We lease machines to university binderies and repair them at our own cost. We need a benchtop foil engraving machine that letters thesis covers by drawing a heated point over foil.

1. 100 machines a year, at a works cost of about 2,500 euros each.
2. It holds covers from 110 to 300 mm wide and up to 6 mm thick. An opened A4 case, 300 by 480 mm, must lie flat.
3. Lettering field of 280 by 270 mm in one clamping; lines within 0.5 mm of their place; drawing speed 100 mm/s.
4. Point temperature set between 90 and 200 °C. The rest of the tool stays below 75 °C.
5. Pressure set by hand from 5 to 7 N, and kept within about 1.5 N where a cover bows by 1 mm.
6. It also takes our other tools: 20 mm shank, two M6 screws 37 mm apart, up to 0.5 kg with leads.
7. Bench space 850 by 600 mm, with a shelf 900 mm above the bench. Two people carry it: 30 kg at most.
8. 230 V mains, 150 W at most, USB from the lettering computer.
9. The rooms are full of board dust and cloth lint. No oil may reach a cover.
10. An emergency stop at the operator's right hand cuts motion and heat, and releasing it must not restart the machine.
11. Our copy holder has a 13 mm post with a stop collar. It needs an upright socket at the front right.
12. Bindery staff change a worn point themselves. Our fitter replaces other wearing parts with hand tools.
13. The maker should be an ordinary small machine builder with turning, milling, grinding, sheet metal, welding and printing, and with suppliers for castings, mouldings, extrusions, springs, plating, coating and circuit boards.

The designer's answer:

**What the cover and the foil ask for**

The point presses with up to 9 N. At a friction of 0.3 it drags with about 3 N. Reaching 100 mm/s in 0.1 s takes 1 m/s², so 3.5 kg of moving bridge needs another 3.5 N. The forces are small. The difficult points are a long flat cover, a bowed surface and a 200 °C tip.

**Decisions**

1. **The cover lies still and a bridge moves over it.** A moving table 480 mm long with 270 mm of travel sweeps 750 mm, and the bench gives 600. The bed is 324 by 474 mm. Both sills are notched for it and the cross bars pass 30 mm above it, so a long case can overhang at front and rear.

2. **The frame is aluminium bar and plate, screwed together.** The 6 mm bed weighs 2.5 kg; in steel it would weigh 7.2 kg. A casting needs a pattern and still needs milling, which 100 frames a year hardly repay. Two 8 mm decks carry the Y rails. Dowels in the sills set the decks' spacing.

3. **Y runs on two 12 mm profile rails, pulled at both ends.** The rails are 532 mm apart. A belt on one side would drag the far end through a rail carriage only 35 mm long. Two motors could lose steps separately and skew the bridge, and they cost a second motor and driver. One size 23 motor therefore turns an 8 mm cross shaft with a belt pulley at each side.
   - Need: 3 N drag, 3.5 N acceleration and about 4 N rail friction, or 11 N.
   - Available: 26 N rated, set by the single 6 mm motor belt. The motor, set to 0.75 A, holds 0.32 N m / 6.37 mm = 50 N, of which I use 33 N at peak, so the belt is the limit.
   - One turn moves 40 mm. With 3,200 microsteps that is 0.0125 mm each.

4. **X runs on two 10 mm ground rods.** A profile rail here needs a stiff beam behind it, costs more and puts a long greased track above the covers. The rods span 416 mm. Under 13 N of carriage they sag about 13 × 416³ / (48 × 205,000 × 982) = 0.1 mm. An aluminium spine with a cove for each rod lies between them, so that the three twist as one rail. Four grooved acetal wheels run dry on the rods, and the rear pair sit on eccentric bushes that take out play.
   - Need: about 7 N. Available: 26 N rated. The size 17 motor at 1.5 A holds 0.41 N m / 6.37 mm = 64 N, of which I use 43 N at peak.

5. **A spring sets the pressure, and the Z motor does not.** With a rigid Z, a 1 mm bow would either lift the point or dig it in. Here a lead screw lifts an arm, and the tool rests on that arm with 4 mm of float. A pressure spring of 79,000 × 0.7⁴ / (8 × 7.3³ × 8) = 0.76 N/mm pushes down. A balance spring of 0.37 N/mm carries most of the tool's weight. A 1 mm bow changes the force by 1.1 N. A knurled nut sets 4 to about 9 N.
   - Need: about 10 N to lift tool and arm. Available: 30 N rated.
   - The arm slides on an acetal bush, which needs no oil.

6. **A thin stainless tube keeps the heat at the point.** The heated core screws into a tube with a 0.6 mm wall. Over its 24 mm free length the metal passes 16 × 20.7 / 24 / 1000 = 0.014 W/K. With the air round it I estimate 0.05 W/K, or 7 W of the heater's 20 W. A plastic insulator would creep and let the tip wander; here only metal shoulders locate it. A thermal fuse lies on the tube's wall.

7. **The cover is held by two fences with hinged fingers.** The fences slide in slots, and the left clamp also moves in along bed holes 30 mm apart. Each clamp base hangs on a tongue under the bed, so the clamping force closes through the bed's edge and does not bend the frame.

8. **The leads go overhead.** A cable chain would need room beside the bridge and would collect lint. A 6.5 mm line leaves a mast on the carriage and loops to the housing roof. The X motor, which rides inside the housing, has a 210 mm loop between two screwed clips.

9. **The covers are folded steel sheet, 1.2 mm.** A mould at 10,000 euros would add 100 euros to each machine in the first year. Laser-cut sheet needs no tool.

10. **The stop acts through a relay that holds itself.** The latching button breaks the 24 V feed to motors and heater. Only the start key brings the feed back.

**Making the pieces**

- Most frame, bridge and carriage parts: aluminium 6061, sawn or milled, anodised. Bores of one piece that must line up are cut in one set-up.
- Bed: laser-cut plate, hard anodised against sliding boards.
- Covers and panels: laser-cut, folded, powder-coated. Earth points are masked bare.
- Bushes, spacers and most stylus pieces: turned stainless or brass.
- Wheels and lift bush: turned acetal.
- Terminal cover and keys: printed, since moulds would not pay.
- Bought: motors, rails, rods, belts, pulleys, bearings, sensors, supply, fan, inlet, heater and stop button.

**Putting it together**

1. Screw dowelled sills and base bars to the pan. Hang the clamp bases under the bed, fit and level it, then add the clamps.
2. Add decks with their posts, cross bars and Y rails.
3. Fit cross shaft, Y motor and idlers.
4. Fit the tray with supply and main board.
5. Build the carriage, pass rods and spine through it, close the ends and set the rear wheels. Lower the bridge onto its rails.
6. Clamp and tighten the Y belts, since the X motor will cover one of their clamps. Then fit the X motor and its belt.
7. Drop in the stylus and raise the mast.
8. Fit covers and panels. Wire the shell while it stands beside the machine, then slide it on.

**Keeping it running**

The tip unscrews with a 7 mm spanner. With its cord unplugged, two M6 screws free the whole stylus. The rear wheels are adjusted from behind; the front wheels come out once the belt carrier is off.

**Check against the brief**

1. Cost: not costed; the parts list must be priced against the 2,500 euros before release. One Y motor, plain rods and untooled sheet serve it.
2. Covers: met. 100 to 310 mm wide, up to 8 mm thick, open at both ends.
3. Field: not yet met beside the fingers. The point reaches 320 by 300 mm, except under the two fingers, which each cover 6 mm of the edge; with the tip's own 4 mm radius, lettering must stay 10 mm off the edge there. On a 300 mm cover that leaves 300 − 10 − 10 = 280 mm but no clearance, so any placing error puts the tip against a finger. The fingers' 6 mm reach must be shortened, then the field tried between them. A knurled thumb screw draws each finger down, and its 16 mm head stays off the cover at any angle. A lever on the right clamp could come to rest up to 21 mm over the cover and would leave only 300 − 10 − 21 − 4 = 265 mm. Speed: 100 mm/s, to be tested under load. Placement within 0.5 mm: to be tested. The motors run without encoders, so a lost step goes unnoticed until the next homing.
4. Temperature: to be tested. I estimate 66 °C at the nose with the core at 200 °C.
5. Pressure: the range is met by calculation, 4 to about 9 N: 0.76 × 2 to 0.76 × 8 = 1.5 to 6.1 N from the spring, and about 2.7 N of uncarried tool weight, to be weighed. The springs add 1.1 N per millimetre of bow; the Z rail's friction comes on top, so the 1.5 N is to be tested.
6. Other tools: met, with a 20 mm bore, M6 holes 37 mm apart and 0.5 kg, which adds at most 5 N to the 10 N lift; 30 N is rated.
7. Space: met. 750 mm wide over the stop button and 533 mm deep over socket and inlet, which leaves 67 mm for the mains and USB plugs. The mast ends at 376 mm; the 0.9 m line, even folded upright, stays below 376 + 450 = 826 mm. Mass: estimated at 21 kg, to be weighed.
8. Power: at most 84 W switched, 4.5 W control and 2 W fan, so 91 W before the supply's losses, or about 107 W from the mains at 85% efficiency. Met by calculation against 150 W. USB: met, with a type B socket at the rear.
9. Lint and oil: not yet met. The bridge's slot into the housing is open, and the small Z rail above the cover is greased behind end seals. A brush for the slot, a filter for the fan's air and a catcher under the rail aren't in the model yet and must be added, then tested.
10. Stop: to be tested. The button stands on the right wall, 80 mm from the front, and the circuit is laid out to wait for the start key.
11. Copy holder: met, with a 14 mm hole.
12. Repairs: met, with two complete spares. Tip, wheels, belts and rails change with hand tools. So do the shaft bearings: their seats are bored to H7, 22.000 to 22.021 mm, and the bearings measure 21.991 to 22.000 mm, so they slide with 0 to 0.03 mm of play. Shoulder and collar hold them lengthwise, and a drop of low-strength threadlocker keeps the outer rings from turning. A small hand puller draws them out; a tight N7 seat would need a press. Heater, thermistor and fuse are cemented in and change only with the metal part that holds them, and the lift bush needs a press. The stylus, and the lift arm with its bush, are therefore stocked as complete spares, which cost more than the worn part. Both come out by undoing screws.
13. Shop: met. Made pieces are turned, milled, cut or folded from sheet, or printed; springs and circuit boards come from suppliers.

Still open: the moving bridge has no guard. If it meets a hand, the Y motor at 1.5 A could push with up to about 100 N before it loses steps. Its driver is therefore set to 0.75 A: 100 × 0.75 / 1.5 = 50 N, still over four times the 11 N needed. Before release the squeeze on a hand must be measured, also at the carriage, which the X motor can push with 64 N, and the speed tested at this current. The 200 °C point is bare too, and its lamp goes dark with the heater, not when the point is cool. It needs a guard, and a lamp that follows the thermistor.

design.py (build123d, millimetres) builds the pieces and their assembly, and ends with product, the parts list, where each made piece names the folder of its shop programs. Its other words: bodies: what moves as one, the first standing still; joins: how the copies of a body hold; joints: a tree, each at 0 in the pose drawn; stops: copies that meet at the end of a range; couples: gears, screws, belts and cables; springs: their two ends; cables: drawn only; order: each copy with the way it comes from, and how far; show: about six seconds of the product at work; yearly: how many are made in a year; spec: the ratings, loads, sizes and flows of such a product; drives: what moves each axis; tools: tool points with their payload. Part 1 of 5:

FILE: design.py
"""Benchtop XY gantry engraver with a hot foil stylus."""
import math
from collections import namedtuple

from build123d import *


LEFT, RIGHT = FRONT, REAR = BOTH = (-1, 1)
SHEET_T = 1.2  # covers; the inside bend radius equals the thickness
LEAD_IN = 0.4
PRESS = 0.03  # interference of pins
DOWEL_D, DOWEL_L, DOWEL_PROUD, DOWEL_PLAY = 4, 12, 5, 0.03  # ISO 2338

Y_RANGE, X_RANGE, Z_RANGE, FLOAT = (-90, 210), (-176, 144), (-4, 22), 4

# Base
FOOT_D, FOOT_H, FOOT_X = 16, 4, (-240, 340)
PAN_T = 2
BASE_X, BASE_Y, BASE_H = (-270, 368), 237, 30
SILL_W, BASE_BAR_W = 16, 20
SILL_Y = BASE_Y - SILL_W / 2
BASE_Z = FOOT_H + PAN_T
PAN_SCREW_Y, PAN_SILL_X = (-100, 100), (-190, 200)
BED_X, BED_T, BED_TOP = (-156, 168), 6, 22
BED_SCREW_X, LEVEL_SCREW_X = (-126, 138), (-140, 152)

# Side decks; U is measured outward from the Y rail of that side
OPENING = 460
RAIL_X = 266
DECK_T, DECK_IN, DECK_OUT, DECK_Y = 8, -35, {LEFT: 35, RIGHT: 110}, {LEFT: (-238.5, 240), RIGHT: (-240, 240)}
DECK_Z = BASE_Z + BASE_H
DECK_TOP = DECK_Z + DECK_T
DECK_BOLT_U, DECK_BOLT_Y = -20, 158
SILL_BOLT_U = {LEFT: (-2,), RIGHT: (-2, 94)}
SILL_DOWEL_U, PAN_DOWEL_PITCH = -25, 430
RAIL_SEAT, Y_RAIL_L, Y_RAIL_Y = 1, 350, 12
BUFFER_D, BUFFER_H, BUFFER_U = 10, 6, 12.5

# Cross bars and their posts; a post's y is measured from the cross shaft
BAR_W, BAR_H, BAR_Y, BAR_Z = 20, 25, 227, 52
BAR_SCREW_PITCH, BAR_SCREW_Z, SHAFT_WAY = 10, 20, 10
POST_T, POST_H, POST_Y, POST_FOOT_Y = 16, 43, (-33, 13), (-28, -17)
POST_X = OPENING / 2 + SHEET_T + POST_T / 2
BAR_L = OPENING + 2 * SHEET_T
LIP_SCREW_Y, LIP_SCREW_Z = 203, 82

# Miniature profile rails, sizes 12 and 9
Rail = namedtuple("Rail", "w h waist pitch sink top gap block_w block_l steel_l along across deep")
RAIL_12 = Rail(12, 8, 10, 25, 4.5, 13, 3, 27, 34.7, 21.7, 15, 20, 3.5)
RAIL_9 = Rail(9, 6.5, 7.4, 20, 3.5, 10, 2, 20, 28.9, 18.9, 10, 15, 3)

# NEMA 23, 17 and 11 stepper motors
Motor = namedtuple("Motor", "side length pitch hole deep pilot pilot_h shaft shaft_l corner")
Y_MOTOR = Motor(56.4, 56, 47.14, 5.1, 5, 38.1, 1.6, 8, 21, 4)
X_MOTOR = Motor(42.3, 48, 31, 3, 4.5, 22, 2, 5, 24, 4.5)
Z_MOTOR = Motor(28, 32, 23, 2.5, 3, 22, 2, 5, 50, 2.5)
FLAT_DEPTH, FLAT_L = 0.5, 19
Z_LEAD, NUT_FLANGE, NUT_BARREL, NUT_PITCH = 2, (22, 10, 3), 8, 16

# GT2 belts, 6 wide, on 20-tooth pulleys: 40 mm a turn
BELT_PITCH, BELT_W, BELT_BACK, BELT_LAND, BELT_TIP = 2, 6, 0.38, 0.25, 0.96
TEETH = 20
PITCH_R = TEETH * BELT_PITCH / (2 * math.pi)
PULLEY_D, PULLEY_L, PULLEY_HUB, PULLEY_FACE, PULLEY_MID = 16, 16, 7, 7, 11.5
IDLER_D, IDLER_W, SPACER_D, SPACER_L = 18, 8.5, 8, 4.5
CLAMP_L, CLAMP_W, CLAMP_T, CLAMP_PITCH, BELT_GROOVE = 26, 18, 4, 12, (6.6, 0.6)
COMB_T, COMB_SLOT, COMB_SLOTS, Y_CLAMP_Y = 0.6, 1.2, 12, -1

# Bridge; its y is measured from the middle between the rods
BRIDGE_Y, SPAN_X = -48, {LEFT: -204, RIGHT: 212}
SPAN, SPAN_MID = SPAN_X[RIGHT] - SPAN_X[LEFT], (SPAN_X[RIGHT] + SPAN_X[LEFT]) / 2
ROD_D, ROD_PITCH, ROD_Z, ROD_SEAT = 10, 30, 90, 10
SPINE_W, SPINE_T = 22, 8
COVE_PITCH = ROD_PITCH - 0.04  # each rod lies in a cove along the spine
TRUCK_T, TRUCK_OUT, TRUCK_EAR = 6, {LEFT: 33, RIGHT: 54}, (-2, -45)
TRUCK_Z = DECK_TOP - RAIL_SEAT + RAIL_12.top
TRUCK_TOP = TRUCK_Z + TRUCK_T
END_T, END_W, END_H = {LEFT: 22, RIGHT: 16}, 52, 38
END_FOOT_Y, BELT_WINDOW, SPINE_LOCK_X = (6, 20), (20, 15), 13
END_LIP = 3  # bears on the truck's edge and squares the bridge
SCALE_T, TICK_W, TICK_DEPTH, TICK_PITCH = 0.8, 0.2, 0.3, 2
X_SCALE, Y_SCALE, Y_SCALE_Y = (SPAN - 2, 16), (304, 12), 24

# X drive
X_BELT_Y, X_CENTRES, X_MOTOR_U = -11, 530, 20
X_BELT_Z = TRUCK_TOP + SPACER_L + IDLER_W / 2
X_MOTOR_X = RAIL_X + X_MOTOR_U
PILLAR_PITCH, PILLAR_H, MOTOR_PLATE = (30, 58), 20, (44, 68, 4)
LEAD_BRACKET_X, LEAD_BRACKET_Y, LEAD_BRACKET_H, LEAD_CLIP_H = (-7, 10), (-12.5, 7.5), 78, 69  # from the front right pillar
CLIP_BORE, CLIP_T, CLIP_W, CLIP_REACH = 6.4, 1.2, 10, 11

# Inductive sensors; each looks at steel, the belt anchor or a screw's head
SENSOR, SENSOR_HOLE, SENSOR_EYE, SENSOR_GAP = (24, 8, 6), 15, 11, 1
Y_TARGET, Z_TARGET_Y, SURFACE_TARGET = (24, 6), -3, (-18, 13.5)  # on the right truck, and on the lift arm

# Y drive
SHAFT_D, SHAFT_Y, SHAFT_Z, SHAFT_X = 8, 225, 56.6, (-294, 356)
Y_BELT_U, Y_CENTRES = {LEFT: 23, RIGHT: 44}, 430
Y_BELT_X = {s: s * (RAIL_X + Y_BELT_U[s]) for s in BOTH}
MOTOR_BELT_X, MOTOR_CENTRES, MOTOR_ANGLE = 326.5, 80, 21
Y_MOTOR_Y = -MOTOR_CENTRES * math.cos(math.radians(MOTOR_ANGLE))  # from the cross shaft
SHAFT_H = SHAFT_Z - DECK_TOP
Y_MOTOR_H = SHAFT_H + MOTOR_CENTRES * math.sin(math.radians(MOTOR_ANGLE))
MOUNT_X, MOUNT_T, MOUNT_Y, MOUNT_H, MOUNT_HEAD, MOUNT_BOLT_Y = 340, 10, (-121, 13), 28, 60, (-115, -28)
BEARING_608, BEARING_625, BEARING_688 = (8, 12.5, 22, 7), (5, 8.5, 16, 5), (8, 10.6, 16, 5)  # bore, inner ring, outside, width
SHAFT_COLLAR_D, SHAFT_COLLAR_L = 16, 9
IDLER_BLOCK_T, IDLER_BLOCK_Y, IDLER_BLOCK_H, IDLER_LOCK_Y, JACK_H = 12, (-17, 19), 19, 11, 6
TENSION_X, TENSION_T, TENSION_H, TENSION_FOOT_X = (-16, 25), 12, 17, (-10, 19)
JACK_X = {s: Y_BELT_X[s] - s * (IDLER_W / 2 + SPACER_L + IDLER_BLOCK_T / 2) for s in BOTH}

# Carriage; x and y are measured from its middle on the bridge
CARRIAGE_X, CARRIAGE_W, CARRIAGE_Y, CARRIAGE_T = 20, 82, (-60, 41), 8
WHEEL_D, WHEEL_ROOT, WHEEL_W, WHEEL_X = 24, 21, 10, {FRONT: 25, REAR: 36}
WHEEL_PRELOAD = 0.04  # the eccentrics press each acetal wheel so far onto its rod
WHEEL_Y = (ROD_PITCH + ROD_D + WHEEL_ROOT) / 2 - WHEEL_PRELOAD
ECCENTRIC, ECCENTRIC_D, ECCENTRIC_L, ECCENTRIC_AF, ECCENTRIC_HEAD = 0.5, 10, 8, 10, (11.2, 5)
CARRIAGE_Z = ROD_Z + BEARING_625[3] / 2 + SPACER_L
FLOOR_Z = CARRIAGE_Z + CARRIAGE_T
CHEEK_T, CHEEK_H, CHEEK_NOSE, CHEEK_SCREW_Y = 7, 48, 16, (-48, 16)
CHEEK_X = (CARRIAGE_W - CHEEK_T) / 2
MOUTH_W = 53
TOP_W, TOP_T, TOP_TIP_Y, TOP_NOTCH_Y, TOP_SLOT = 86, 3, -72, -20, 16
LUG, LUG_Y, LUG_Z, LUG_SCREW_DROP, PAD_D, PAD_T = (5, 20, 24), 6, 95.5, 15, 8, 2
CARRIER_W, CARRIER_WALL, CARRIER_Y, CARRIER_MOUTH, CARRIER_H, CARRIER_BAR = 92, 8, (-51, -43), 44, 36, (6, 19)
CARRIER_STEP = (-36, 16)  # the underside is stepped up in front of this line
X_CLAMP_X, ANCHOR_T, ANCHOR_H = 12, 8, 20
STRIP, STRIP_FOOT, STRIP_PITCH, STRIP_Y = (24, 10, 9), (41, 2), 34, 32  # terminals inside the left cheek

# Z drive and float
Z_POST_W, Z_POST_T, Z_POST_H, Z_POST_Y, Z_POST_SEAT, Z_POST_FOOT, Z_POST_HEAD, LEAD_WAY = 28, 10, 81, -27, 1, 18, 20, (12, 6)
Z_RAIL_L, Z_RAIL_Z, Z_BLOCK_Z = 70, 146, 137.5
Z_SCREW_Y, Z_LEAD_HOLE, LEAD_BUSH = 35, (-20, 35), (4, 6)
PIN_D, PIN_L, PIN_XY = 4, 70, (28, 31)
ARM_T, ARM_Z = 7, FLOOR_Z - Z_RANGE[0]
ARM_OUTLINE = [(-13, 40.5), (-13, 22), (-24, 22), (-24, -10), (23, -10), (23, 14), (33, 24), (33, 40.5)]
BUSH_D, BUSH_L = 7, CHEEK_H + Z_RANGE[0] - Z_RANGE[1]
SPRING_Y, BALANCE_X, BALANCE_POCKET, STUD_L = -2, 15, 5, 40
Spring = namedtuple("Spring", "wire outer coils free fitted")
PRESSURE_SPRING, BALANCE_SPRING = Spring(0.7, 8, 8, 24, 18), Spring(0.5, 8, 4, 14.5, BALANCE_POCKET)
ADJUSTER_D, ADJUSTER_H, ADJUSTER_THREAD, ADJUSTER_SLEEVE = 13, 20, 8, 6
BRACKET_T, BRACKET_H, BRACKET_L, BRACKET_WINDOW, BRACKET_SINK = 3, 34, 52, 27, 0.5
BRACKET_Y, BRACKET_Z = Z_POST_Y - Z_POST_T / 2 - RAIL_9.top - BRACKET_T, ARM_Z + ARM_T
SURFACE_SCREW = (SURFACE_TARGET[0], SURFACE_TARGET[1] - SENSOR_EYE)

# The float bracket's ears stand up behind the collar
EAR_GAP, EAR_H = 28, 20

# Tool block and collar; measured from the stylus's axis
TOOL_Y = -58
BLOCK_W, BLOCK_FRONT, BLOCK_Z, BLOCK_H, TOOL_BORE = 50, -36, 112, 34, 20
BLOCK_BACK = BRACKET_Y - TOOL_Y
WINDOW_W, WINDOW_Z, WINDOW_DEPTH, RECESS_H = 36, (11, 31), 17, 8
BLOCK_SCREW_PITCH, BLOCK_SCREW_Z, BLOCK_DOWEL, BLOCK_DOWEL_PITCH, BLOCK_DOWEL_PLAY = 28, 15.5, (3, 8), 40, 0.1
BLOCK_CHAMFER, BLOCK_SIDE_HOLE = 1.5, (-9, 4)
SIGHT_D, SIGHT_Y = 9, -28
CROSS_PIN_D, CROSS_PIN_Y, CROSS_PIN_Z, ROLLER = 3, -33, (4.5, 27.5), (5.5, 4)
COLLAR_SCREW_PITCH, COLLAR_D, COLLAR_NECK, COLLAR_SET_Z = 37, 25, 21, 25.5
COLLAR_HUB, COLLAR_EAR_W, COLLAR_EAR_T = 25.4, 11, 2
COLLAR_FLANGE = COLLAR_SCREW_PITCH + COLLAR_EAR_W + 1  # as turned, before the ears are milled

# Stylus: half sections as (radius, height above the tip). Tip, core, heat break and nose meet on metal shoulders.
TIP = [(0, 0), (0.4, 0), (4, 8), (4, 19), (1.55, 19), (1.55, 21), (2, 21), (2, 27.5), (1.5, 28), (0, 28)]
TIP_R, TIP_AF, TIP_FLAT_Z = 0.5, 7, 14  # rounded so that it glides on the foil, with flats for a spanner
CORE = [(0, 19), (3.5, 19), (3.5, 37), (4.5, 38), (4.5, 52), (5.8, 52), (5.8, 54), (4.35, 54), (4.35, 56), (5, 56), (5, 60.4), (4.4, 61), (0, 61)]
HEATER_D, HEATER_L, HEATER_X, THERMISTOR, THERMISTOR_X = 4, 20, -1.2, (1.5, 8), 2.4
# The thin stainless tube and the air round it pass 0.05 W/K, or 7 W with the core at 200 C.
HEAT_BREAK_BORE = 10.4
HEAT_BREAK = [(5, 54), (5.8, 54), (5.8, 86), (7.78, 86), (7.98, 86.2), (7.98, 90), (HEAT_BREAK_BORE / 2, 90), (HEAT_BREAK_BORE / 2, 62), (5, 62)]
FUSE, FUSE_H = (4, 11), 64  # on the tube's wall, 40 K cooler than the core
NOSE_CONE = [(4.4, 20), (5.3, 20), (9.5, 36), (9.5, 44), (7.35, 44), (7.35, 46), (8, 46), (8, 50.4), (7.4, 51), (6.5, 51), (6.5, 29), (4.4, 21)]
NOSE = [(8, 44), (9.25, 44), (9.75, 44.5), (9.75, 96.7), (9.45, 97), (8.5, 97), (8.5, 89), (8, 89), (8, 86), (7, 86), (7, 82), (7.5, 82), (7.5, 52), (8, 52)]
BARREL = [(6, 90), (7.9, 90), (8.5, 90.6), (8.5, 97), (7.8, 97), (7.8, 99), (8.48, 99), (8.48, 174), (6.85, 174), (6.85, 180), (7.5, 180), (7.5, 186.4), (6.9, 187), (6, 187)]
LAMP_RING = [(7.55, 174), (10, 174), (10.5, 174.5), (10.5, 179), (7.55, 179)]
CAP = [(7.5, 179), (9.7, 179), (10, 179.3), (10, 212), (9, 213), (6, 213), (6, 204), (7, 204), (7, 189), (7.5, 189)]
COLLAR = [(8.5, -18), (9.58, -18), (9.98, -17.6), (9.98, 0), (COLLAR_FLANGE / 2, 0), (COLLAR_FLANGE / 2, COLLAR_EAR_T), (COLLAR_D / 2, COLLAR_EAR_T), (COLLAR_D / 2, 4), (COLLAR_NECK / 2, 4),
          (COLLAR_NECK / 2, 23), (COLLAR_D / 2, 23), (COLLAR_D / 2, 27.6), (12.1, 28), (8.9, 28), (8.5, 27.6)]  # heights from the top of the tool block
STYLUS_SOCKET = [(0, -9), (6, -9), (6, 0), (7, 0), (7, 1), (4.5, 1), (4.5, -6), (0, -6)]  # heights from the top of the cap
RELIEF_H, LAMP_H, CORD_END, PLUG_SCREW_H = 48, 176.5, 6, 11

# Mast that carries the overhead line
MAST_Y, MAST_BLOCK, MAST_BLOCK_Y, MAST_SEAT, MAST_BOSS = -34, (38, 12), (-7, 12), 10, 20
MAST_D, MAST_L, MAST_TOP_D, MAST_TOP_L, MAST_WALL = 14, 102, 12, 81, 2
COUPLING_D, COUPLING_L, COUPLING_SEAT = 18, 37, 16
LINE_D, CORD_D, LINE_CLIP_BORE, LINE_CLIP_ANGLE = 6.5, 3.5, 8, 25
LINE_BUSH_L = 15  # grips the line in the top of the mast

# Left cover and right ledge
COVER_W, COVER_Y, COVER_TOP, COVER_H, COVER_LIP = 74, 240, 90, 48, 15
COVER_SCREW_X, COVER_SCREW_Z = -263, 56
LEDGE_TOP, LEDGE_H, LEDGE_W, SLOPE = 103, 25, 24.5, 11

# Housing; measured from the foot of its inner wall on the deck
WALL_X, WALL_Z, FLANGE = 255, (56, 290), 22
EAVE, EAVE_R, RIDGE_X, HOUSING_W, SHELL_Y, SHELL_FOOT = (-9, 290), 2, 125, 152, 242, 7
SHELL_LIP, SHELL_LIP_Y, SHELL_SCREW_Z, VENT, VENTS, VENT_PITCH = 30, 215, (45, 155, 265), (16, 4), 24, 10
WALL_SCREW_X, WALL_SCREW_Z = 12, (74, 262)
PLATE_T, PLATE_X, PLATE_Z, PLATE_R, PLATE_SLOPE = 3, (-25, 123), (-38, 68), 10, (30, 7)
PLATE_SCREW_X, PLATE_SCREW_Z, PLATE_FOOT_X = (39, 111), 16, (45, 93)
PANEL_FOOT, PANEL_FOOT_X = (72, 118), (80, 94)
HOLDER, HOLDER_XZ, HOLDER_HOLE, HOLDER_HOLE_Y, HOLDER_PITCH, HOLDER_SCREW_Z = (44, 44, 36), (2, -3), 14, -29, 33, 18
HOLDER_GRIP = 12  # left under its screws' heads
LABEL, LABEL_XZ = (82, 56, 0.5), (79, 194)

# Keypad, measured up the roof from the eave
KEYPAD_UY, KEYPAD_WINDOW, KEYPAD_PLATE, KEYPAD_STUDS, KEYPAD_GAP = (80, 99), (55, 84), (64, 108, 1.5), (48, 96), 6
KEYS, KEY, KEY_FLANGE, KEY_H, SWITCH_H = [(-11, -5), (11, -5), (0, -18.5), (0, 8.5), (11, 26)], (9, 11), 1.1, 5.5, 4.3
KEY_TRAVEL = 0.3
GROMMET_UY, GROMMET = (124.5, 103), (12, 16, 21, 2)  # bore, hole, flange, flange thickness
GRIP_NECK, LINE_HOLE, CORD_HOLE, TIE = (14, 12), (1, -2.5), (-1.6, 4), (3.6, 1.2, (4.6, 6.4, 6.2))

# Electrics; the tray is measured from its foot on the deck
TRAY_X, TRAY_T, TRAY_Y, TRAY_H, TRAY_ARCH, TRAY_FOOT_Y, TRAY_SCREW_Z, FLANGE_HOLE = 325, 2, (-130, 98), 266, 85, (-115, -15, 85), (110, 245), 13
TRAY_GROMMET, TRAY_CLIP, HOME_CLIP_YZ = (-95, 240), (-52, 218), (212, 98)
SUPPLY, SUPPLY_HOLES, SUPPLY_YZ, TERMINAL_X, TERMINAL_Y, TERMINAL_H = (159, 97, 30), (117, 77), (10, 80), 71, [-40.75 + 9.5 * k for k in range(7)], 19.5
GUARD_X, GUARD_T, GUARD_GAP, GUARD_EAR, GUARD_SCREWS = (58, 86), 2, 0.3, (18, 12), (77, 113)  # cover of the supply's terminals
WIRE_D, TERMINALS = 2.5, {"live": 0, "neutral": 1, "earth": 2, "minus": 4, "plus": 6}
BOARD, BOARD_T, BOARD_HOLES, BOARD_YZ, STANDOFF_L = (160, 100), 1.6, [(x, y) for x in (-75, 0, 75) for y in (-45, 45)], (10, 206), 10
SOCKETS = {"X motor": (-55, -43), "X home": (-35, -43), "Y motor": (-15, -43), "Y home": (18, -43), "supply": (56, -42), "fan": (73, -28), "stop": (73, -12),
           "head": (-48, 43), "stylus": (-15, 43), "keypad": (22, 43)}
USB_XY, USB_DEPTH, KEYPAD_SOCKET = (76, 20), 28, (18, -36)
REAR_X, INLET_Z, FAN_Z, USB_Z, EARTH_X, EARTH_Z, SHELL_EARTH_YZ = 108, 100, 168, 220, (100, 115, 130), 55, (190, 80)
INLET_CUT, INLET_PITCH, BOOT_T, BOOT_Z, FAN, FAN_PITCH, USB_CUT, USB_PITCH = (27.5, 47.5), 40, 1, (-40, -2), (60, 25), 50, (13, 12), 29
STOP_YZ, STOP_HOLE, STOP_TRAVEL = (-160, 226), 22.3, 5  # 22 mm button on the outer wall, by the operator's right hand

# Nylon P-clip of the Y home sensor's lead
HOME_CLIP_D = 3  # diameter of the cable or bundle that it holds
HOME_CLIP_W = 10  # width of the band
HOME_CLIP_T = 1.2  # thickness of the band
HOME_CLIP_BEND = 1  # inner radius of the upper leg's bend
HOME_CLIP_HOLE = 4.4  # screw hole
HOME_CLIP_HX = 9.5  # from the cable's axis to the screw
HOME_CLIP_END = 14.5  # from the cable's axis to the legs' end
HOME_CLIP_LEGS = 2 * HOME_CLIP_T + 0.2  # over both legs

# Work and its clamps, which take anything up to 8 thick and from 100 to 310 wide
BOOK_X, BOOK_Y, FOIL_X, FOIL_Y, FOIL_T = (-128, 168), (-173, 250), (-118, 162), (-168, 2), 0.2
BOOK_T = 3
TIP_Z = BED_TOP + BOOK_T + FOIL_T
TAPE, TAPE_PLACES = (24, 9, 0.1), [(-118, -166, -45), (148, -168, 0)]
CLAMP_BASE_X, CLAMP_BASE_Y = {LEFT: (-230, -157), RIGHT: (169, 230)}, (-62, -8)
CLAMP_BASE_H, TONGUE_LAP = 14, 30  # each base hangs clear of the pan, on a tongue that reaches so far under the bed
TONGUE_SCREW_IN, TONGUE_SCREW_PITCH, TONGUE_SCREW_SINK = 11, 36, 0.3  # from the bed's edge, apart, and under its top
FENCE_X, FENCE_T = dict(zip(BOTH, BOOK_X)), 3
FENCE_OUTLINE = {LEFT: [(-234, CLAMP_BASE_Y[1]), (-234, -65), (-158, -65), (-158, -86)], RIGHT: [(234, CLAMP_BASE_Y[1]), (234, -62), (192, -62), (192, -50)]}
FENCE_RAMP, FENCE_WAY = (4, 8), (-67, -6)  # leads the work in; the tails pass through the base bars
FENCE_RANGE, CLAMP_STEP, CLAMP_STEPS = {LEFT: (-16, 14), RIGHT: (-2, 2)}, 30, 6  # outward in their slots; the left clamp also moves in along the bed's holes
FINGER_Y, FINGER_T, FINGER_TAIL, FINGER_REACH = (-49, -25), 8, {LEFT: -234, RIGHT: 212}, 6
FINGER_Z, FINGER_HOLLOW, FINGER_NOSE, FINGER_HEEL, FINGER_PAD = 4, 2, 5, 2, (4.5, 20, 1.2)  # above the bed; nose and heel stand out under the finger
PIVOT_IN, PIVOT_Z, PIVOT_D, PIVOT_SPIGOT, PIVOT_PIN = 7, 9, 8, 5, 3  # from the tail, and above the bed
FINGER_SPRING, FINGER_SPRING_IN, FINGER_SPRING_Y = Spring(0.5, 6, 5, 13, 7), 25, -31
GUIDE_X, GUIDE_Y, GRIP_X, GRIP_Y, KNOB_XY = {LEFT: -163, RIGHT: 190}, -16, {LEFT: -202, RIGHT: 181}, -40, (223, -43)
KEEPER = (28, 15, 2)
THUMB_SCREW, KNOB = (16, 3, 5, 25), (12, 11, 5, 12)  # head, its collar's and its disc's height, length
CLAMP_BUSH, FENCE_PLAY, GRIP_SLOT = (5.3, 8, 4), 0.4, 6

# Metric screws: pitch, clearance hole, counterbore, hexagon key, cap head, button head, nut across flats and height
Thread = namedtuple("Thread", "pitch clear counterbore key cap button flats nut")
METRIC = {2.5: Thread(0.45, 2.9, 5, 2, 4.5, 4.7, 5, 2), 3: Thread(0.5, 3.4, 6.5, 2.5, 5.5, 5.7, 5.5, 2.4), 4: Thread(0.7, 4.5, 8, 3, 7, 7.6, 7, 3.2),
          5: Thread(0.8, 5.5, 10, 4, 8.5, 9.5, 8, 4.7), 6: Thread(1, 6.6, 11, 5, 10, 10.5, 10, 5.2)}
SUNK_HEAD = 2.24  # ISO 10642, times the thread
WASHERS = {"Washer M4": (4.3, 9, 0.8), "Washer M5": (5.3, 10, 1), "Toothed washer M4": (4.3, 8, 0.5)}  # bore, outside, thickness
CLINCH = {3: (4.2, 6.3, 1.5), 4: (5.4, 7.9, 2)}  # shank, body, height


# ---------------------------------------------------------------- features

# A row of like holes. kind: clear, sunk, counterbored, tapped, tapped through (size is the thread), drilled, blind, pocket, reamed, dowel or seat (size is the diameter).
# face and level: the way the mouths look, and where they lie; points: their other two coordinates.
Holes = namedtuple("Holes", "kind size face level points depth recess", defaults=[0])
WAYS = {"+X": (1, 0, 0), "-X": (-1, 0, 0), "+Y": (0, 1, 0), "-Y": (0, -1, 0), "+Z": (0, 0, 1), "-Z": (0, 0, -1)}
UPWARD, DOWNWARD = (Align.CENTER, Align.CENTER, Align.MIN), (Align.CENTER, Align.CENTER, Align.MAX)


def facing(way, x=0, y=0, z=0):
    """A place whose z looks that way."""
    return Plane((x, y, z), x_dir=(1, 0, 0) if way[1] == "Z" else (0, 0, 1), z_dir=WAYS[way]).location


def grid(a, b, centre=(0, 0)):
    return [(centre[0] + i * a / 2, centre[1] + j * b / 2) for i in (BOTH if a else (0,)) for j in (BOTH if b else (0,))]


def mouths(row):
    k = "XYZ".index(row.face[1])
    return [facing(row.face, *p[:k], row.level, *p[k:]) for p in row.points]


def seats(row, *places, lift=0):
    """Where the heads of a row's screws bear, on each placed copy of the piece."""
    return [at * mouth * Pos(0, 0, lift - row.recess) for at in places for mouth in mouths(row)]


def drill(holes):
    for row in holes.values():
        d = METRIC[row.size].clear if row.kind in ("clear", "sunk", "counterbored") else row.size
        rim = {"sunk": SUNK_HEAD * row.size + 2 * row.recess, **dict.fromkeys(("reamed", "dowel", "seat"), d + 2 * LEAD_IN)}.get(row.kind)
        with Locations(*mouths(row)):
            Cylinder(d / 2, row.depth, align=DOWNWARD, mode=Mode.SUBTRACT)
            if row.kind == "tapped":
                pitch = METRIC[row.size].pitch
                Cylinder((d - pitch) / 2, row.depth + 2 * pitch, align=DOWNWARD, mode=Mode.SUBTRACT)
            if row.kind == "dowel":  # the drill goes deeper than the reamer
                Cylinder(d / 2 - 0.1, row.depth + 1, align=DOWNWARD, mode=Mode.SUBTRACT)
            if row.kind == "counterbored":
                Cylinder(METRIC[row.size].counterbore / 2, row.recess, align=DOWNWARD, mode=Mode.SUBTRACT)
            if rim:
                Cone(d / 2, rim / 2, (rim - d) / 2, align=DOWNWARD, mode=Mode.SUBTRACT)


def rect(xs, ys, r=0, mode=Mode.ADD):
    """A rectangle between two pairs of coordinates."""
    w, h = abs(xs[1] - xs[0]), abs(ys[1] - ys[0])
    with Locations((sum(xs) / 2, sum(ys) / 2)):
        RectangleRounded(w, h, r, mode=mode) if r else Rectangle(w, h, mode=mode)


def about(width, middle=0):
    return middle - width / 2, middle + width / 2


def outline(points, mode=Mode.ADD):
    turning = sum(a[0] * b[1] - a[1] * b[0] for a, b in zip(points, points[1:] + points[:1]))
    Polygon(*(points if turning > 0 else points[::-1]), align=None, mode=mode)


def pierce(d, points):
    with Locations(*points):
        Circle(d / 2, mode=Mode.SUBTRACT)


def slot(d, travel, points, angle=0, mode=Mode.SUBTRACT):
    with Locations(*points):
        SlotCenterToCenter(travel, d, rotation=angle, mode=mode)


def round_off(sketch, r, points):
    fillet([sketch.vertices().sort_by_distance((*p, 0))[0] for p in points], r)


def folded(plane, path, t):
    """The section of a bent sheet. path is its outside, and turns left at each bend."""
    ways = [(Vector(b) - Vector(a)).normalized() for a, b in zip(path, path[1:])]
    normals = [Vector(-w.Y, w.X) for w in ways]
    inside = [tuple(Vector(p) + (m + n) * (t / (1 + m.dot(n))))[:2] for p, m, n in zip(path, normals[:1] + normals, normals + normals[-1:])]
    with BuildSketch(plane) as section:
        outline(path + inside[::-1])
        round_off(section, t, inside[1:-1])
        round_off(section, 2 * t, path[1:-1])
    return section.sketch


def turned(section):
    """A round piece about z from its half section."""
    with BuildPart() as piece:
        with BuildSketch(Plane.XZ):
            outline(section)
        revolve(axis=Axis.Z)
    return piece.part


def ring(bore, d, length, z=0):
    return turned([(bore / 2, z), (d / 2, z), (d / 2, z + length), (bore / 2, z + length)])


def rail_holes(rail, length):
    count = int((length - 10) // rail.pitch) + 1
    return [(k - (count - 1) / 2) * rail.pitch for k in range(count)]


# ---------------------------------------------------------------- base

BASE_BAR_X = RAIL_X + DECK_BOLT_U
CLAMP_BASE_XY = {s: (sum(CLAMP_BASE_X[s]) / 2, sum(CLAMP_BASE_Y) / 2) for s in BOTH}
TONGUE_TIP = {s: edge - s * TONGUE_LAP for s, edge in zip(BOTH, BED_X)}
TONGUE_SCREWS = {s: grid(0, TONGUE_SCREW_PITCH, (edge - s * TONGUE_SCREW_IN, CLAMP_BASE_XY[s][1])) for s, edge in zip(BOTH, BED_X)}
LEFT_CLAMP_HOLES = [(x + k * CLAMP_STEP, y) for x, y in ((GUIDE_X[LEFT], GUIDE_Y), (GRIP_X[LEFT], GRIP_Y)) for k in range(CLAMP_STEPS + 1)]
SILL_DOWEL_PITCH = 2 * (RAIL_X + SILL_DOWEL_U)
PAN_HOLES = {
    "feet": Holes("clear", 5, "-Z", 0, [(x, e * SILL_Y) for x in FOOT_X for e in BOTH], PAN_T),
    "dowels": Holes("drilled", DOWEL_D + 0.2, "-Z", 0, grid(PAN_DOWEL_PITCH, 2 * SILL_Y), PAN_T),
    "bars": Holes("clear", 4, "-Z", 0, [(s * BASE_BAR_X, y) for s in BOTH for y in PAN_SCREW_Y] + [(x, e * SILL_Y) for x in PAN_SILL_X for e in BOTH], PAN_T)}


def make_pan():
    with BuildPart() as pan:
        with BuildSketch():
            rect(BASE_X, about(2 * BASE_Y), 2)
        extrude(amount=PAN_T)
        drill(PAN_HOLES)
    return pan.part


SILL_HOLES = {
    "deck": Holes("tapped", 5, "+Z", BASE_H, [(s * (RAIL_X + u), 0) for s in BOTH for u in SILL_BOLT_U[s]], 14),
    "deck dowels": Holes("dowel", DOWEL_D - PRESS, "+Z", BASE_H, grid(SILL_DOWEL_PITCH, 0), DOWEL_L - DOWEL_PROUD),
    "pan dowels": Holes("dowel", DOWEL_D - PRESS, "-Z", 0, grid(PAN_DOWEL_PITCH, 0), DOWEL_L - PAN_T),
    "bed": Holes("tapped through", 4, "-Z", 0, [(x, 0) for x in BED_SCREW_X], BED_TOP - BED_T - BASE_Z),
    "pan": Holes("tapped", 4, "-Z", 0, [(x, 0) for x in PAN_SILL_X], 10),
    "feet": Holes("tapped", 5, "-Z", 0, [(x, 0) for x in FOOT_X], 10)}


def make_sill(holes=SILL_HOLES):
    """Lower cross bar, notched so that long work passes through the frame."""
    with BuildPart() as sill:
        with BuildSketch(Plane.XZ):
            rect(BASE_X, (0, BASE_H))
            rect((BED_X[0] - 0.5, BED_X[1] + 0.5), (BED_TOP - BED_T - BASE_Z, BASE_H), mode=Mode.SUBTRACT)
        extrude(amount=SILL_W / 2, both=True)
        drill(holes)
    return sill.part


BASE_BAR_HOLES = {
    "deck": Holes("tapped", 5, "+Z", BASE_H, grid(0, 2 * DECK_BOLT_Y), 14),
    "pan": Holes("tapped", 4, "-Z", 0, [(0, y) for y in PAN_SCREW_Y], 10)}


def make_base_bar(holes=BASE_BAR_HOLES):
    with BuildPart() as bar:
        Box(BASE_BAR_W, 2 * (BASE_Y - SILL_W) - 1, BASE_H, align=UPWARD)
        with BuildSketch(Plane.YZ):  # way for the fence's tail
            rect(FENCE_WAY, (BED_TOP - BASE_Z - 0.5, BASE_H))
        extrude(amount=BASE_BAR_W / 2, both=True, mode=Mode.SUBTRACT)
        drill(holes)
    return bar.part


BED_HOLES = {
    "sill": Holes("sunk", 4, "+Z", BED_T, [(x, e * SILL_Y) for x in BED_SCREW_X for e in BOTH], BED_T),
    "clamp": Holes("tapped through", 5, "+Z", BED_T, [p for p in LEFT_CLAMP_HOLES if p[0] > BED_X[0]], BED_T),
    "left tongue": Holes("sunk", 4, "+Z", BED_T, TONGUE_SCREWS[LEFT], BED_T, TONGUE_SCREW_SINK),
    "right tongue": Holes("sunk", 4, "+Z", BED_T, TONGUE_SCREWS[RIGHT], BED_T, TONGUE_SCREW_SINK),
    "level": Holes("tapped through", 4, "+Z", BED_T, [(x, e * SILL_Y) for x in LEVEL_SCREW_X for e in BOTH], BED_T)}


def make_bed(holes=BED_HOLES):
    with BuildPart() as bed:
        with BuildSketch():
            rect(BED_X, about(2 * BASE_Y), 2)
        extrude(amount=BED_T)
        drill(holes)
    return bed.part


TENSION_Y = {s: -COVER_Y + SHEET_T + TENSION_T / 2 + gap for s, gap in ((LEFT, 0), (RIGHT, 2.3))}  # the right one clears a clinch nut
IDLER_Y = SHAFT_Y - Y_CENTRES
TRUCK_END_Y = {e: BRIDGE_Y + travel + e * RAIL_12.block_l / 2 for e, travel in zip(BOTH, Y_RANGE)}
Y_RAIL_SCREWS = [Y_RAIL_Y + rail_holes(RAIL_12, Y_RAIL_L)[k] for k in (0, 2, 3, 5, 7, 9, 11, 13)]
DECK_HOLES = {s: {
    "bar": Holes("clear", 5, "+Z", DECK_T, grid(0, 2 * DECK_BOLT_Y, (s * DECK_BOLT_U, 0)), DECK_T),
    "sill": Holes("counterbored", 5, "+Z", DECK_T, [(s * u, e * SILL_Y) for u in SILL_BOLT_U[s] for e in BOTH], DECK_T, 3),
    "dowels": Holes("reamed", DOWEL_D + DOWEL_PLAY, "+Z", DECK_T, grid(0, 2 * SILL_Y, (s * SILL_DOWEL_U, 0)), DECK_T),
    "posts": Holes("sunk", 4, "-Z", 0, [(s * (POST_X - RAIL_X), e * (SHAFT_Y + y)) for e in BOTH for y in POST_FOOT_Y], DECK_T),
    "rail": Holes("tapped through", 3, "+Z", DECK_T - RAIL_SEAT, [(0, y) for y in Y_RAIL_SCREWS], DECK_T - RAIL_SEAT),
    "buffers": Holes("tapped through", 4, "+Z", DECK_T, [(s * BUFFER_U, TRUCK_END_Y[e] + e * BUFFER_D / 2) for e in BOTH], DECK_T),
    "tensioner": Holes("tapped through", 4, "+Z", DECK_T, [(JACK_X[s] - s * RAIL_X + x, y) for x, y in [(0, IDLER_Y + IDLER_LOCK_Y), *[(x, TENSION_Y[s]) for x in TENSION_FOOT_X]]], DECK_T)} for s in BOTH}
MOUNT_STOPS = [*[(-(MOUNT_T + DOWEL_D) / 2, y) for y in MOUNT_BOLT_Y], (0, MOUNT_Y[0] - DOWEL_D / 2)]  # the motor mount is pushed against three dowels
DECK_HOLES[RIGHT] |= {
    "mount dowels": Holes("reamed", DOWEL_D - PRESS, "+Z", DECK_T, [(MOUNT_X - RAIL_X + x, SHAFT_Y + y) for x, y in MOUNT_STOPS], DECK_T),
    "mount": Holes("tapped through", 5, "+Z", DECK_T, [(MOUNT_X - RAIL_X, SHAFT_Y + y) for y in MOUNT_BOLT_Y], DECK_T),
    "tray": Holes("tapped through", 4, "+Z", DECK_T, [(TRAY_X + FLANGE_HOLE - RAIL_X, y) for y in TRAY_FOOT_Y], DECK_T),
    "sensor": Holes("tapped through", 3, "+Z", DECK_T, [(Y_TARGET[0], BRIDGE_Y + Y_RANGE[1] + Y_TARGET[1] + SENSOR_EYE)], DECK_T),
    "front panel": Holes("tapped through", 4, "+Z", DECK_T, [(WALL_X + x - RAIL_X, FLANGE_HOLE - COVER_Y) for x in PANEL_FOOT_X], DECK_T),
    "rear plate": Holes("tapped", 3, "+Y", DECK_Y[RIGHT][1], [(WALL_X + x - RAIL_X, DECK_T / 2) for x in PLATE_FOOT_X], 8)}


def deck(side, holes):
    """Side member, with a milled seat whose shoulders locate the Y rail."""
    with BuildPart() as plate:
        with BuildSketch():
            rect((side * DECK_IN, side * DECK_OUT[side]), DECK_Y[side])
        extrude(amount=DECK_T)
        with BuildSketch(Plane.XY.offset(DECK_T)):
            rect(about(RAIL_12.w + 0.1), about(Y_RAIL_L + 9, Y_RAIL_Y), 4.5)
        extrude(amount=-RAIL_SEAT, mode=Mode.SUBTRACT)
        drill(holes)
    return plate.part


def make_left_deck(holes=DECK_HOLES[LEFT]):
    return deck(LEFT, holes)


def make_right_deck(holes=DECK_HOLES[RIGHT]):
    return deck(RIGHT, holes)


POST_HOLES = {
    "foot": Holes("tapped", 4, "-Z", 0, [(0, y) for y in POST_FOOT_Y], 10),
    "bar": Holes("clear", 4, "-X", -POST_T / 2, grid(BAR_SCREW_PITCH, 0, (BAR_Y - SHAFT_Y, BAR_Z + BAR_SCREW_Z - DECK_TOP)), POST_T),
    "lip": Holes("tapped through", 4, "-X", -POST_T / 2, [(LIP_SCREW_Y - SHAFT_Y, LIP_SCREW_Z - DECK_TOP)], POST_T),
    "shaft": Holes("drilled", SHAFT_WAY, "-X", -POST_T / 2, [(0, SHAFT_H)], POST_T)}
BEARING_SHOULDER = 18
BEARING_POST_HOLES = POST_HOLES | {
    "shaft": Holes("drilled", BEARING_SHOULDER, "-X", -POST_T / 2, [(0, SHAFT_H)], POST_T),
    "bearing": Holes("seat", BEARING_608[2], "-X", -POST_T / 2, [(0, SHAFT_H)], BEARING_608[3])}  # 608 bearing, sliding in H7


def make_corner_post(holes=POST_HOLES):
    with BuildPart() as post:
        with BuildSketch(Plane.YZ):
            rect(POST_Y, (0, POST_H))
        extrude(amount=POST_T / 2, both=True)
        drill(holes)
    return post.part


def make_bearing_post(holes=BEARING_POST_HOLES):
    return make_corner_post(holes)


BAR_HOLES = {way: Holes("tapped", 4, way, s * BAR_L / 2, grid(BAR_SCREW_PITCH, 0, (0, BAR_SCREW_Z)), 11) for s, way in zip(BOTH, ("-X", "+X"))}


def make_front_bar(holes=BAR_HOLES):
    with BuildPart() as bar:
        Box(BAR_L, BAR_W, BAR_H, align=UPWARD)
        drill(holes)
    return bar.part


def make_rear_bar(holes=BAR_HOLES):
    with BuildPart() as bar:
        add(make_front_bar(holes))
        with Locations((0, SHAFT_Y - BAR_Y, 0)):  # groove for the cross shaft
            Box(BAR_L, SHAFT_WAY, SHAFT_WAY, align=UPWARD, mode=Mode.SUBTRACT)
    return bar.part


# ---------------------------------------------------------------- Y drive

MOUNT_HOLES = {
    "foot": Holes("clear", 5, "+Z", MOUNT_H, [(0, y) for y in MOUNT_BOLT_Y], MOUNT_H),
    "motor": Holes("tapped through", 4, "+X", MOUNT_T / 2, grid(Y_MOTOR.pitch, Y_MOTOR.pitch, (Y_MOTOR_Y, Y_MOTOR_H)), MOUNT_T),  # NEMA 23
    "shaft": Holes("drilled", BEARING_SHOULDER, "+X", MOUNT_T / 2, [(0, SHAFT_H)], MOUNT_T),
    "bearing": Holes("seat", BEARING_608[2], "+X", MOUNT_T / 2, [(0, SHAFT_H)], BEARING_608[3])}  # 608 bearing, sliding in H7


def make_motor_mount(holes=MOUNT_HOLES):
    with BuildPart() as mount:
        with BuildSketch(Plane.YZ) as face:
            head, top = about(MOUNT_HEAD, Y_MOTOR_Y), Y_MOTOR_H + MOUNT_HEAD / 2
            rect(MOUNT_Y, (0, MOUNT_H))
            rect(head, (0, top))
            round_off(face, 5.5, [(y, z) for y in head for z in (MOUNT_H, top)])
            pierce(Y_MOTOR.pilot + 1, [(Y_MOTOR_Y, Y_MOTOR_H)])  # the play tightens the motor's belt
        extrude(amount=MOUNT_T / 2, both=True)
        drill(holes)
    return mount.part


SHAFT_AT = Pos(0, SHAFT_Y, SHAFT_Z) * Rot(-90, 0, 0)
SHAFT_PULLEY_AT = [SHAFT_AT * facing(way, x - WAYS[way][0] * PULLEY_MID) for way, x in (("-X", Y_BELT_X[LEFT]), ("+X", Y_BELT_X[RIGHT]), ("+X", MOTOR_BELT_X))]
SHAFT_COLLAR_AT = [SHAFT_AT * facing("-X", -POST_X - POST_T / 2), SHAFT_AT * facing("+X", MOUNT_X + MOUNT_T / 2)]
SHAFT_FLAT_X = [(at * Pos(0, 0, 4)).position.X for at in SHAFT_PULLEY_AT + SHAFT_COLLAR_AT]


def make_cross_shaft():
    with BuildPart() as shaft:
        with BuildSketch(Plane.YZ.offset(SHAFT_X[0])):
            Circle(SHAFT_D / 2)
        extrude(amount=SHAFT_X[1] - SHAFT_X[0])
        chamfer(shaft.edges().filter_by(GeomType.CIRCLE), LEAD_IN)
        with Locations(*[(x, 0, SHAFT_D / 2) for x in SHAFT_FLAT_X]):  # a flat under each set screw
            Box(SHAFT_D, SHAFT_D, 2 * FLAT_DEPTH, mode=Mode.SUBTRACT)
    return shaft.part


SHAFT_COLLAR = [(SHAFT_D / 2 + 0.01, 0), (5.8, 0), (5.8, 1), (SHAFT_COLLAR_D / 2, 1), (SHAFT_COLLAR_D / 2, SHAFT_COLLAR_L), (SHAFT_D / 2 + 0.01, SHAFT_COLLAR_L)]
SHAFT_COLLAR_HOLES = {"set": Holes("tapped through", 3, "+X", SHAFT_COLLAR_D / 2, [(0, 5)], 5)}


def make_shaft_collar():
    """Its nose bears on the bearing's inner ring only."""
    with BuildPart() as collar:
        add(turned(SHAFT_COLLAR))
        drill(SHAFT_COLLAR_HOLES)
    return collar.part


IDLER_BLOCK_HOLES = {
    "axle": Holes("tapped through", 5, "+X", IDLER_BLOCK_T / 2, [(0, SHAFT_H)], IDLER_BLOCK_T),
    "jack": Holes("tapped", 4, "-Y", IDLER_BLOCK_Y[0], [(0, JACK_H)], 14)}


def make_idler_block(holes=IDLER_BLOCK_HOLES):
    with BuildPart() as block:
        with BuildSketch():
            rect(about(IDLER_BLOCK_T), IDLER_BLOCK_Y, 1)
            slot(5, 4, [(0, IDLER_LOCK_Y)], 90)
        extrude(amount=IDLER_BLOCK_H)
        drill(holes)
    return block.part


TENSION_HOLES = {
    "foot": Holes("counterbored", 4, "+Z", TENSION_H, [(x, 0) for x in TENSION_FOOT_X], TENSION_H, 4),
    "jack": Holes("counterbored", 4, "-Y", -TENSION_T / 2, [(0, JACK_H)], TENSION_T, 4.5),
    "cover": Holes("tapped through", 4, "-Y", -TENSION_T / 2, [(COVER_SCREW_X - JACK_X[LEFT], COVER_SCREW_Z - DECK_TOP)], TENSION_T)}


def make_tension_block(holes=TENSION_HOLES):
    with BuildPart() as block:
        with BuildSketch():
            rect(TENSION_X, about(TENSION_T), 1)
        extrude(amount=TENSION_H)
        drill(holes)
    return block.part


SPACER = [(2.55, 0), (SPACER_D / 2, 0), (SPACER_D / 2, SPACER_L), (2.55, SPACER_L)]


def make_spacer():
    return turned(SPACER)


BELT_CLAMP_HOLES = {"screws": Holes("clear", 3, "+Z", CLAMP_T, grid(0, CLAMP_PITCH), CLAMP_T)}


def make_belt_clamp(holes=BELT_CLAMP_HOLES):
    """Its groove takes the belt's back and presses the teeth into the comb."""
    with BuildPart() as clamp:
        Box(CLAMP_L, CLAMP_W, CLAMP_T, align=UPWARD)
        Box(CLAMP_L, *BELT_GROOVE, align=UPWARD, mode=Mode.SUBTRACT)
        drill(holes)
    return clamp.part


def make_belt_comb():
    """Six GT2 teeth of each belt end lie in its slots."""
    with BuildPart() as comb:
        with BuildSketch():
            RectangleRounded(CLAMP_L, CLAMP_W, 1)
            pierce(METRIC[3].clear, grid(0, CLAMP_PITCH))
            with GridLocations(BELT_PITCH, 0, COMB_SLOTS, 1):
                Rectangle(COMB_SLOT, BELT_GROOVE[0], mode=Mode.SUBTRACT)
        extrude(amount=COMB_T)
    return comb.part


# ---------------------------------------------------------------- bridge

X_SENSOR_X = CARRIAGE_X + X_RANGE[1] + CARRIER_W / 2 + SENSOR_GAP
END_FOOT_X = {s: s * (END_T[s] + END_LIP) / 2 for s in BOTH}
TRUCK_HOLES = {s: {
    "rail": Holes("counterbored", 3, "+Z", TRUCK_T, grid(RAIL_12.across, RAIL_12.along), TRUCK_T, 3),  # size 12 rail carriage
    "block": Holes("counterbored", 4, "-Z", 0, [(SPAN_X[s] + END_FOOT_X[s] - s * RAIL_X, y) for y in END_FOOT_Y], TRUCK_T, 2.5),
    "clamp": Holes("tapped through", 3, "+Z", TRUCK_T, grid(CLAMP_PITCH, 0, (s * Y_BELT_U[s], Y_CLAMP_Y)), TRUCK_T)} for s in BOTH}
TRUCK_HOLES[RIGHT] |= {
    "pillars": Holes("tapped through", 4, "+Z", TRUCK_T, grid(*PILLAR_PITCH, (X_MOTOR_U, X_BELT_Y)), TRUCK_T),
    "shaft": Holes("drilled", X_MOTOR.shaft + 2, "+Z", TRUCK_T, [(X_MOTOR_U, X_BELT_Y)], TRUCK_T),
    "sensor": Holes("tapped through", 3, "+Z", TRUCK_T, [(X_SENSOR_X + SENSOR_HOLE - RAIL_X, X_BELT_Y)], TRUCK_T),
    "target": Holes("tapped through", 5, "-Z", 0, [Y_TARGET], TRUCK_T)}


def truck(side, holes):
    with BuildPart() as plate:
        with BuildSketch() as face:
            rect((SPAN_X[side] + side * (END_LIP - RAIL_X), side * TRUCK_OUT[side]), about(END_W))
            if side == RIGHT:
                rect((TRUCK_EAR[0], TRUCK_OUT[side]), (TRUCK_EAR[1], 0))
                round_off(face, 6, [(TRUCK_EAR[0], -END_W / 2)])
            else:  # the X idler slides here to tighten the belt
                slot(METRIC[5].clear, 5, [(X_MOTOR_X - X_CENTRES + RAIL_X, X_BELT_Y)])
        extrude(amount=TRUCK_T)
        drill(holes)
    return plate.part


def make_left_truck(holes=TRUCK_HOLES[LEFT]):
    return truck(LEFT, holes)


def make_right_truck(holes=TRUCK_HOLES[RIGHT]):
    return truck(RIGHT, holes)


OUTWARD = {LEFT: "-X", RIGHT: "+X"}
ROD_H = ROD_Z - TRUCK_TOP

END_HOLES = {s: {
    "rods": Holes("seat", ROD_D, OUTWARD[-s], 0, grid(ROD_PITCH, 0, (0, ROD_H)), ROD_SEAT),  # 10 h6 shafts
    "spine": Holes("counterbored", 4, OUTWARD[s], s * END_T[s], [(0, ROD_H)], END_T[s], END_T[s] - 11),
    "foot": Holes("tapped", 4, "-Z", 0, [(END_FOOT_X[s], y) for y in END_FOOT_Y], 12)} for s in BOTH}
END_HOLES[LEFT]["lock"] = Holes("tapped through", 4, "+Z", END_H, [(-SPINE_LOCK_X, 0)], END_H - ROD_H - 3)  # its screw bears on the spine screw's head


def end_block(side, holes):
    with BuildPart() as block:
        with BuildSketch(Plane.YZ) as face:
            rect(about(END_W), (-END_LIP, END_H))
            round_off(face, 1, grid(END_W, 0, (0, END_H)))
            rect(about(BELT_WINDOW[0], X_BELT_Y), about(2 * BELT_WINDOW[1]), 4.5, Mode.SUBTRACT)
        extrude(amount=side * END_T[side])
        with BuildSketch():
            rect((side * END_LIP, side * END_T[side]), about(END_W))
        extrude(amount=-END_LIP, mode=Mode.SUBTRACT)
        drill(holes)
    return block.part


def make_left_end_block(holes=END_HOLES[LEFT]):
    return end_block(LEFT, holes)


def make_right_end_block(holes=END_HOLES[RIGHT]):
    return end_block(RIGHT, holes)


SPINE_HOLES = {s: Holes("tapped", 4, OUTWARD[s], s * SPAN / 2, [(0, 0)], 11) for s in BOTH}


def make_spine(holes=SPINE_HOLES):
    """Ties the end blocks together. The wheels press the rods into its coves, so that the three bend and twist as one rail."""
    with BuildPart() as spine:
        with BuildSketch(Plane.YZ):
            Rectangle(SPINE_W, SPINE_T)
            pierce(ROD_D, grid(COVE_PITCH, 0))
        extrude(amount=SPAN / 2, both=True)
        drill(holes)
    return spine.part


def ticks(length, width):
    """Place along a scale, start and end of each tick: every fifth is long."""
    count = int((length - 4) // (5 * TICK_PITCH)) * 5
    return [((k - count / 2) * TICK_PITCH, 1 - width / 2, width * (-0.1 if k % 5 else 0.3)) for k in range(count + 1)]


def scale_strip(length, width, engraved):
    with BuildPart() as strip:
        Box(length, width, SCALE_T, align=UPWARD)
        for reach in {tick[1:] for tick in ticks(length, width) if engraved}:
            with Locations(*[(tick[0], sum(reach) / 2, SCALE_T) for tick in ticks(length, width) if tick[1:] == reach]):
                Box(TICK_W, reach[1] - reach[0], 2 * TICK_DEPTH, mode=Mode.SUBTRACT)
    return strip.part


def make_x_scale(engraved=True):
    return scale_strip(*X_SCALE, engraved)


def make_y_scale(engraved=True):
    return scale_strip(*Y_SCALE, engraved)


MOTOR_PLATE_HOLES = {
    "motor": Holes("clear", 3, "-Z", 0, grid(X_MOTOR.pitch, X_MOTOR.pitch), MOTOR_PLATE[2]),  # NEMA 17
    "pillars": Holes("clear", 4, "+Z", MOTOR_PLATE[2], grid(*PILLAR_PITCH), MOTOR_PLATE[2])}


def make_motor_plate(holes=MOTOR_PLATE_HOLES):
    with BuildPart() as plate:
        with BuildSketch():
            RectangleRounded(*MOTOR_PLATE[:2], 4)
            pierce(X_MOTOR.pilot + 0.3, [(0, 0)])
        extrude(amount=MOTOR_PLATE[2])
        drill(holes)
    return plate.part


LEAD_BRACKET_HOLES = {"foot": Holes("clear", 4, "+Z", TRAY_T, [(0, 0)], TRAY_T),
                      "clip": Holes("drilled", CLINCH[4][0], "-X", LEAD_BRACKET_X[1] - TRAY_T, [(sum(LEAD_BRACKET_Y) / 2, LEAD_CLIP_H)], TRAY_T)}


def make_lead_bracket():  # its foot lies along the X motor, which keeps it from turning
    (x0, x1), (y0, y1) = LEAD_BRACKET_X, LEAD_BRACKET_Y
    with BuildPart() as bracket:
        extrude(folded(Plane.XZ.offset(-y1), [(x0, 0), (x1, 0), (x1, LEAD_BRACKET_H)], TRAY_T), y1 - y0)
        drill(LEAD_BRACKET_HOLES)
    return bracket.part


# ---------------------------------------------------------------- carriage

CARRIAGE_HOLES = {
    "axles": Holes("tapped through", 5, "-Z", 0, grid(2 * WHEEL_X[FRONT], 0, (0, -WHEEL_Y)) + grid(2 * (WHEEL_X[REAR] - ECCENTRIC), 0, (0, WHEEL_Y)), CARRIAGE_T),
    "carrier": Holes("clear", 3, "-Z", 0, grid(2 * CHEEK_X, 0, (0, CHEEK_SCREW_Y[0])), CARRIAGE_T),
    "cheeks": Holes("sunk", 3, "-Z", 0, grid(2 * CHEEK_X, 0, (0, CHEEK_SCREW_Y[1])), CARRIAGE_T),
    "post": Holes("counterbored", 4, "-Z", 0, grid(Z_POST_FOOT, 0, (0, Z_POST_Y)), CARRIAGE_T, 2.5),
    "pilot": Holes("drilled", Z_MOTOR.pilot + 0.2, "-Z", 0, [(0, Z_SCREW_Y)], CARRIAGE_T),
    "motor": Holes("counterbored", 2.5, "+Z", CARRIAGE_T, grid(Z_MOTOR.pitch, Z_MOTOR.pitch, (0, Z_SCREW_Y)), CARRIAGE_T, 2.5),  # NEMA 11
    "pin": Holes("reamed", PIN_D - PRESS, "-Z", 0, [PIN_XY], CARRIAGE_T),
    "lead": Holes("drilled", LEAD_BUSH[1], "-Z", 0, [Z_LEAD_HOLE], CARRIAGE_T)}
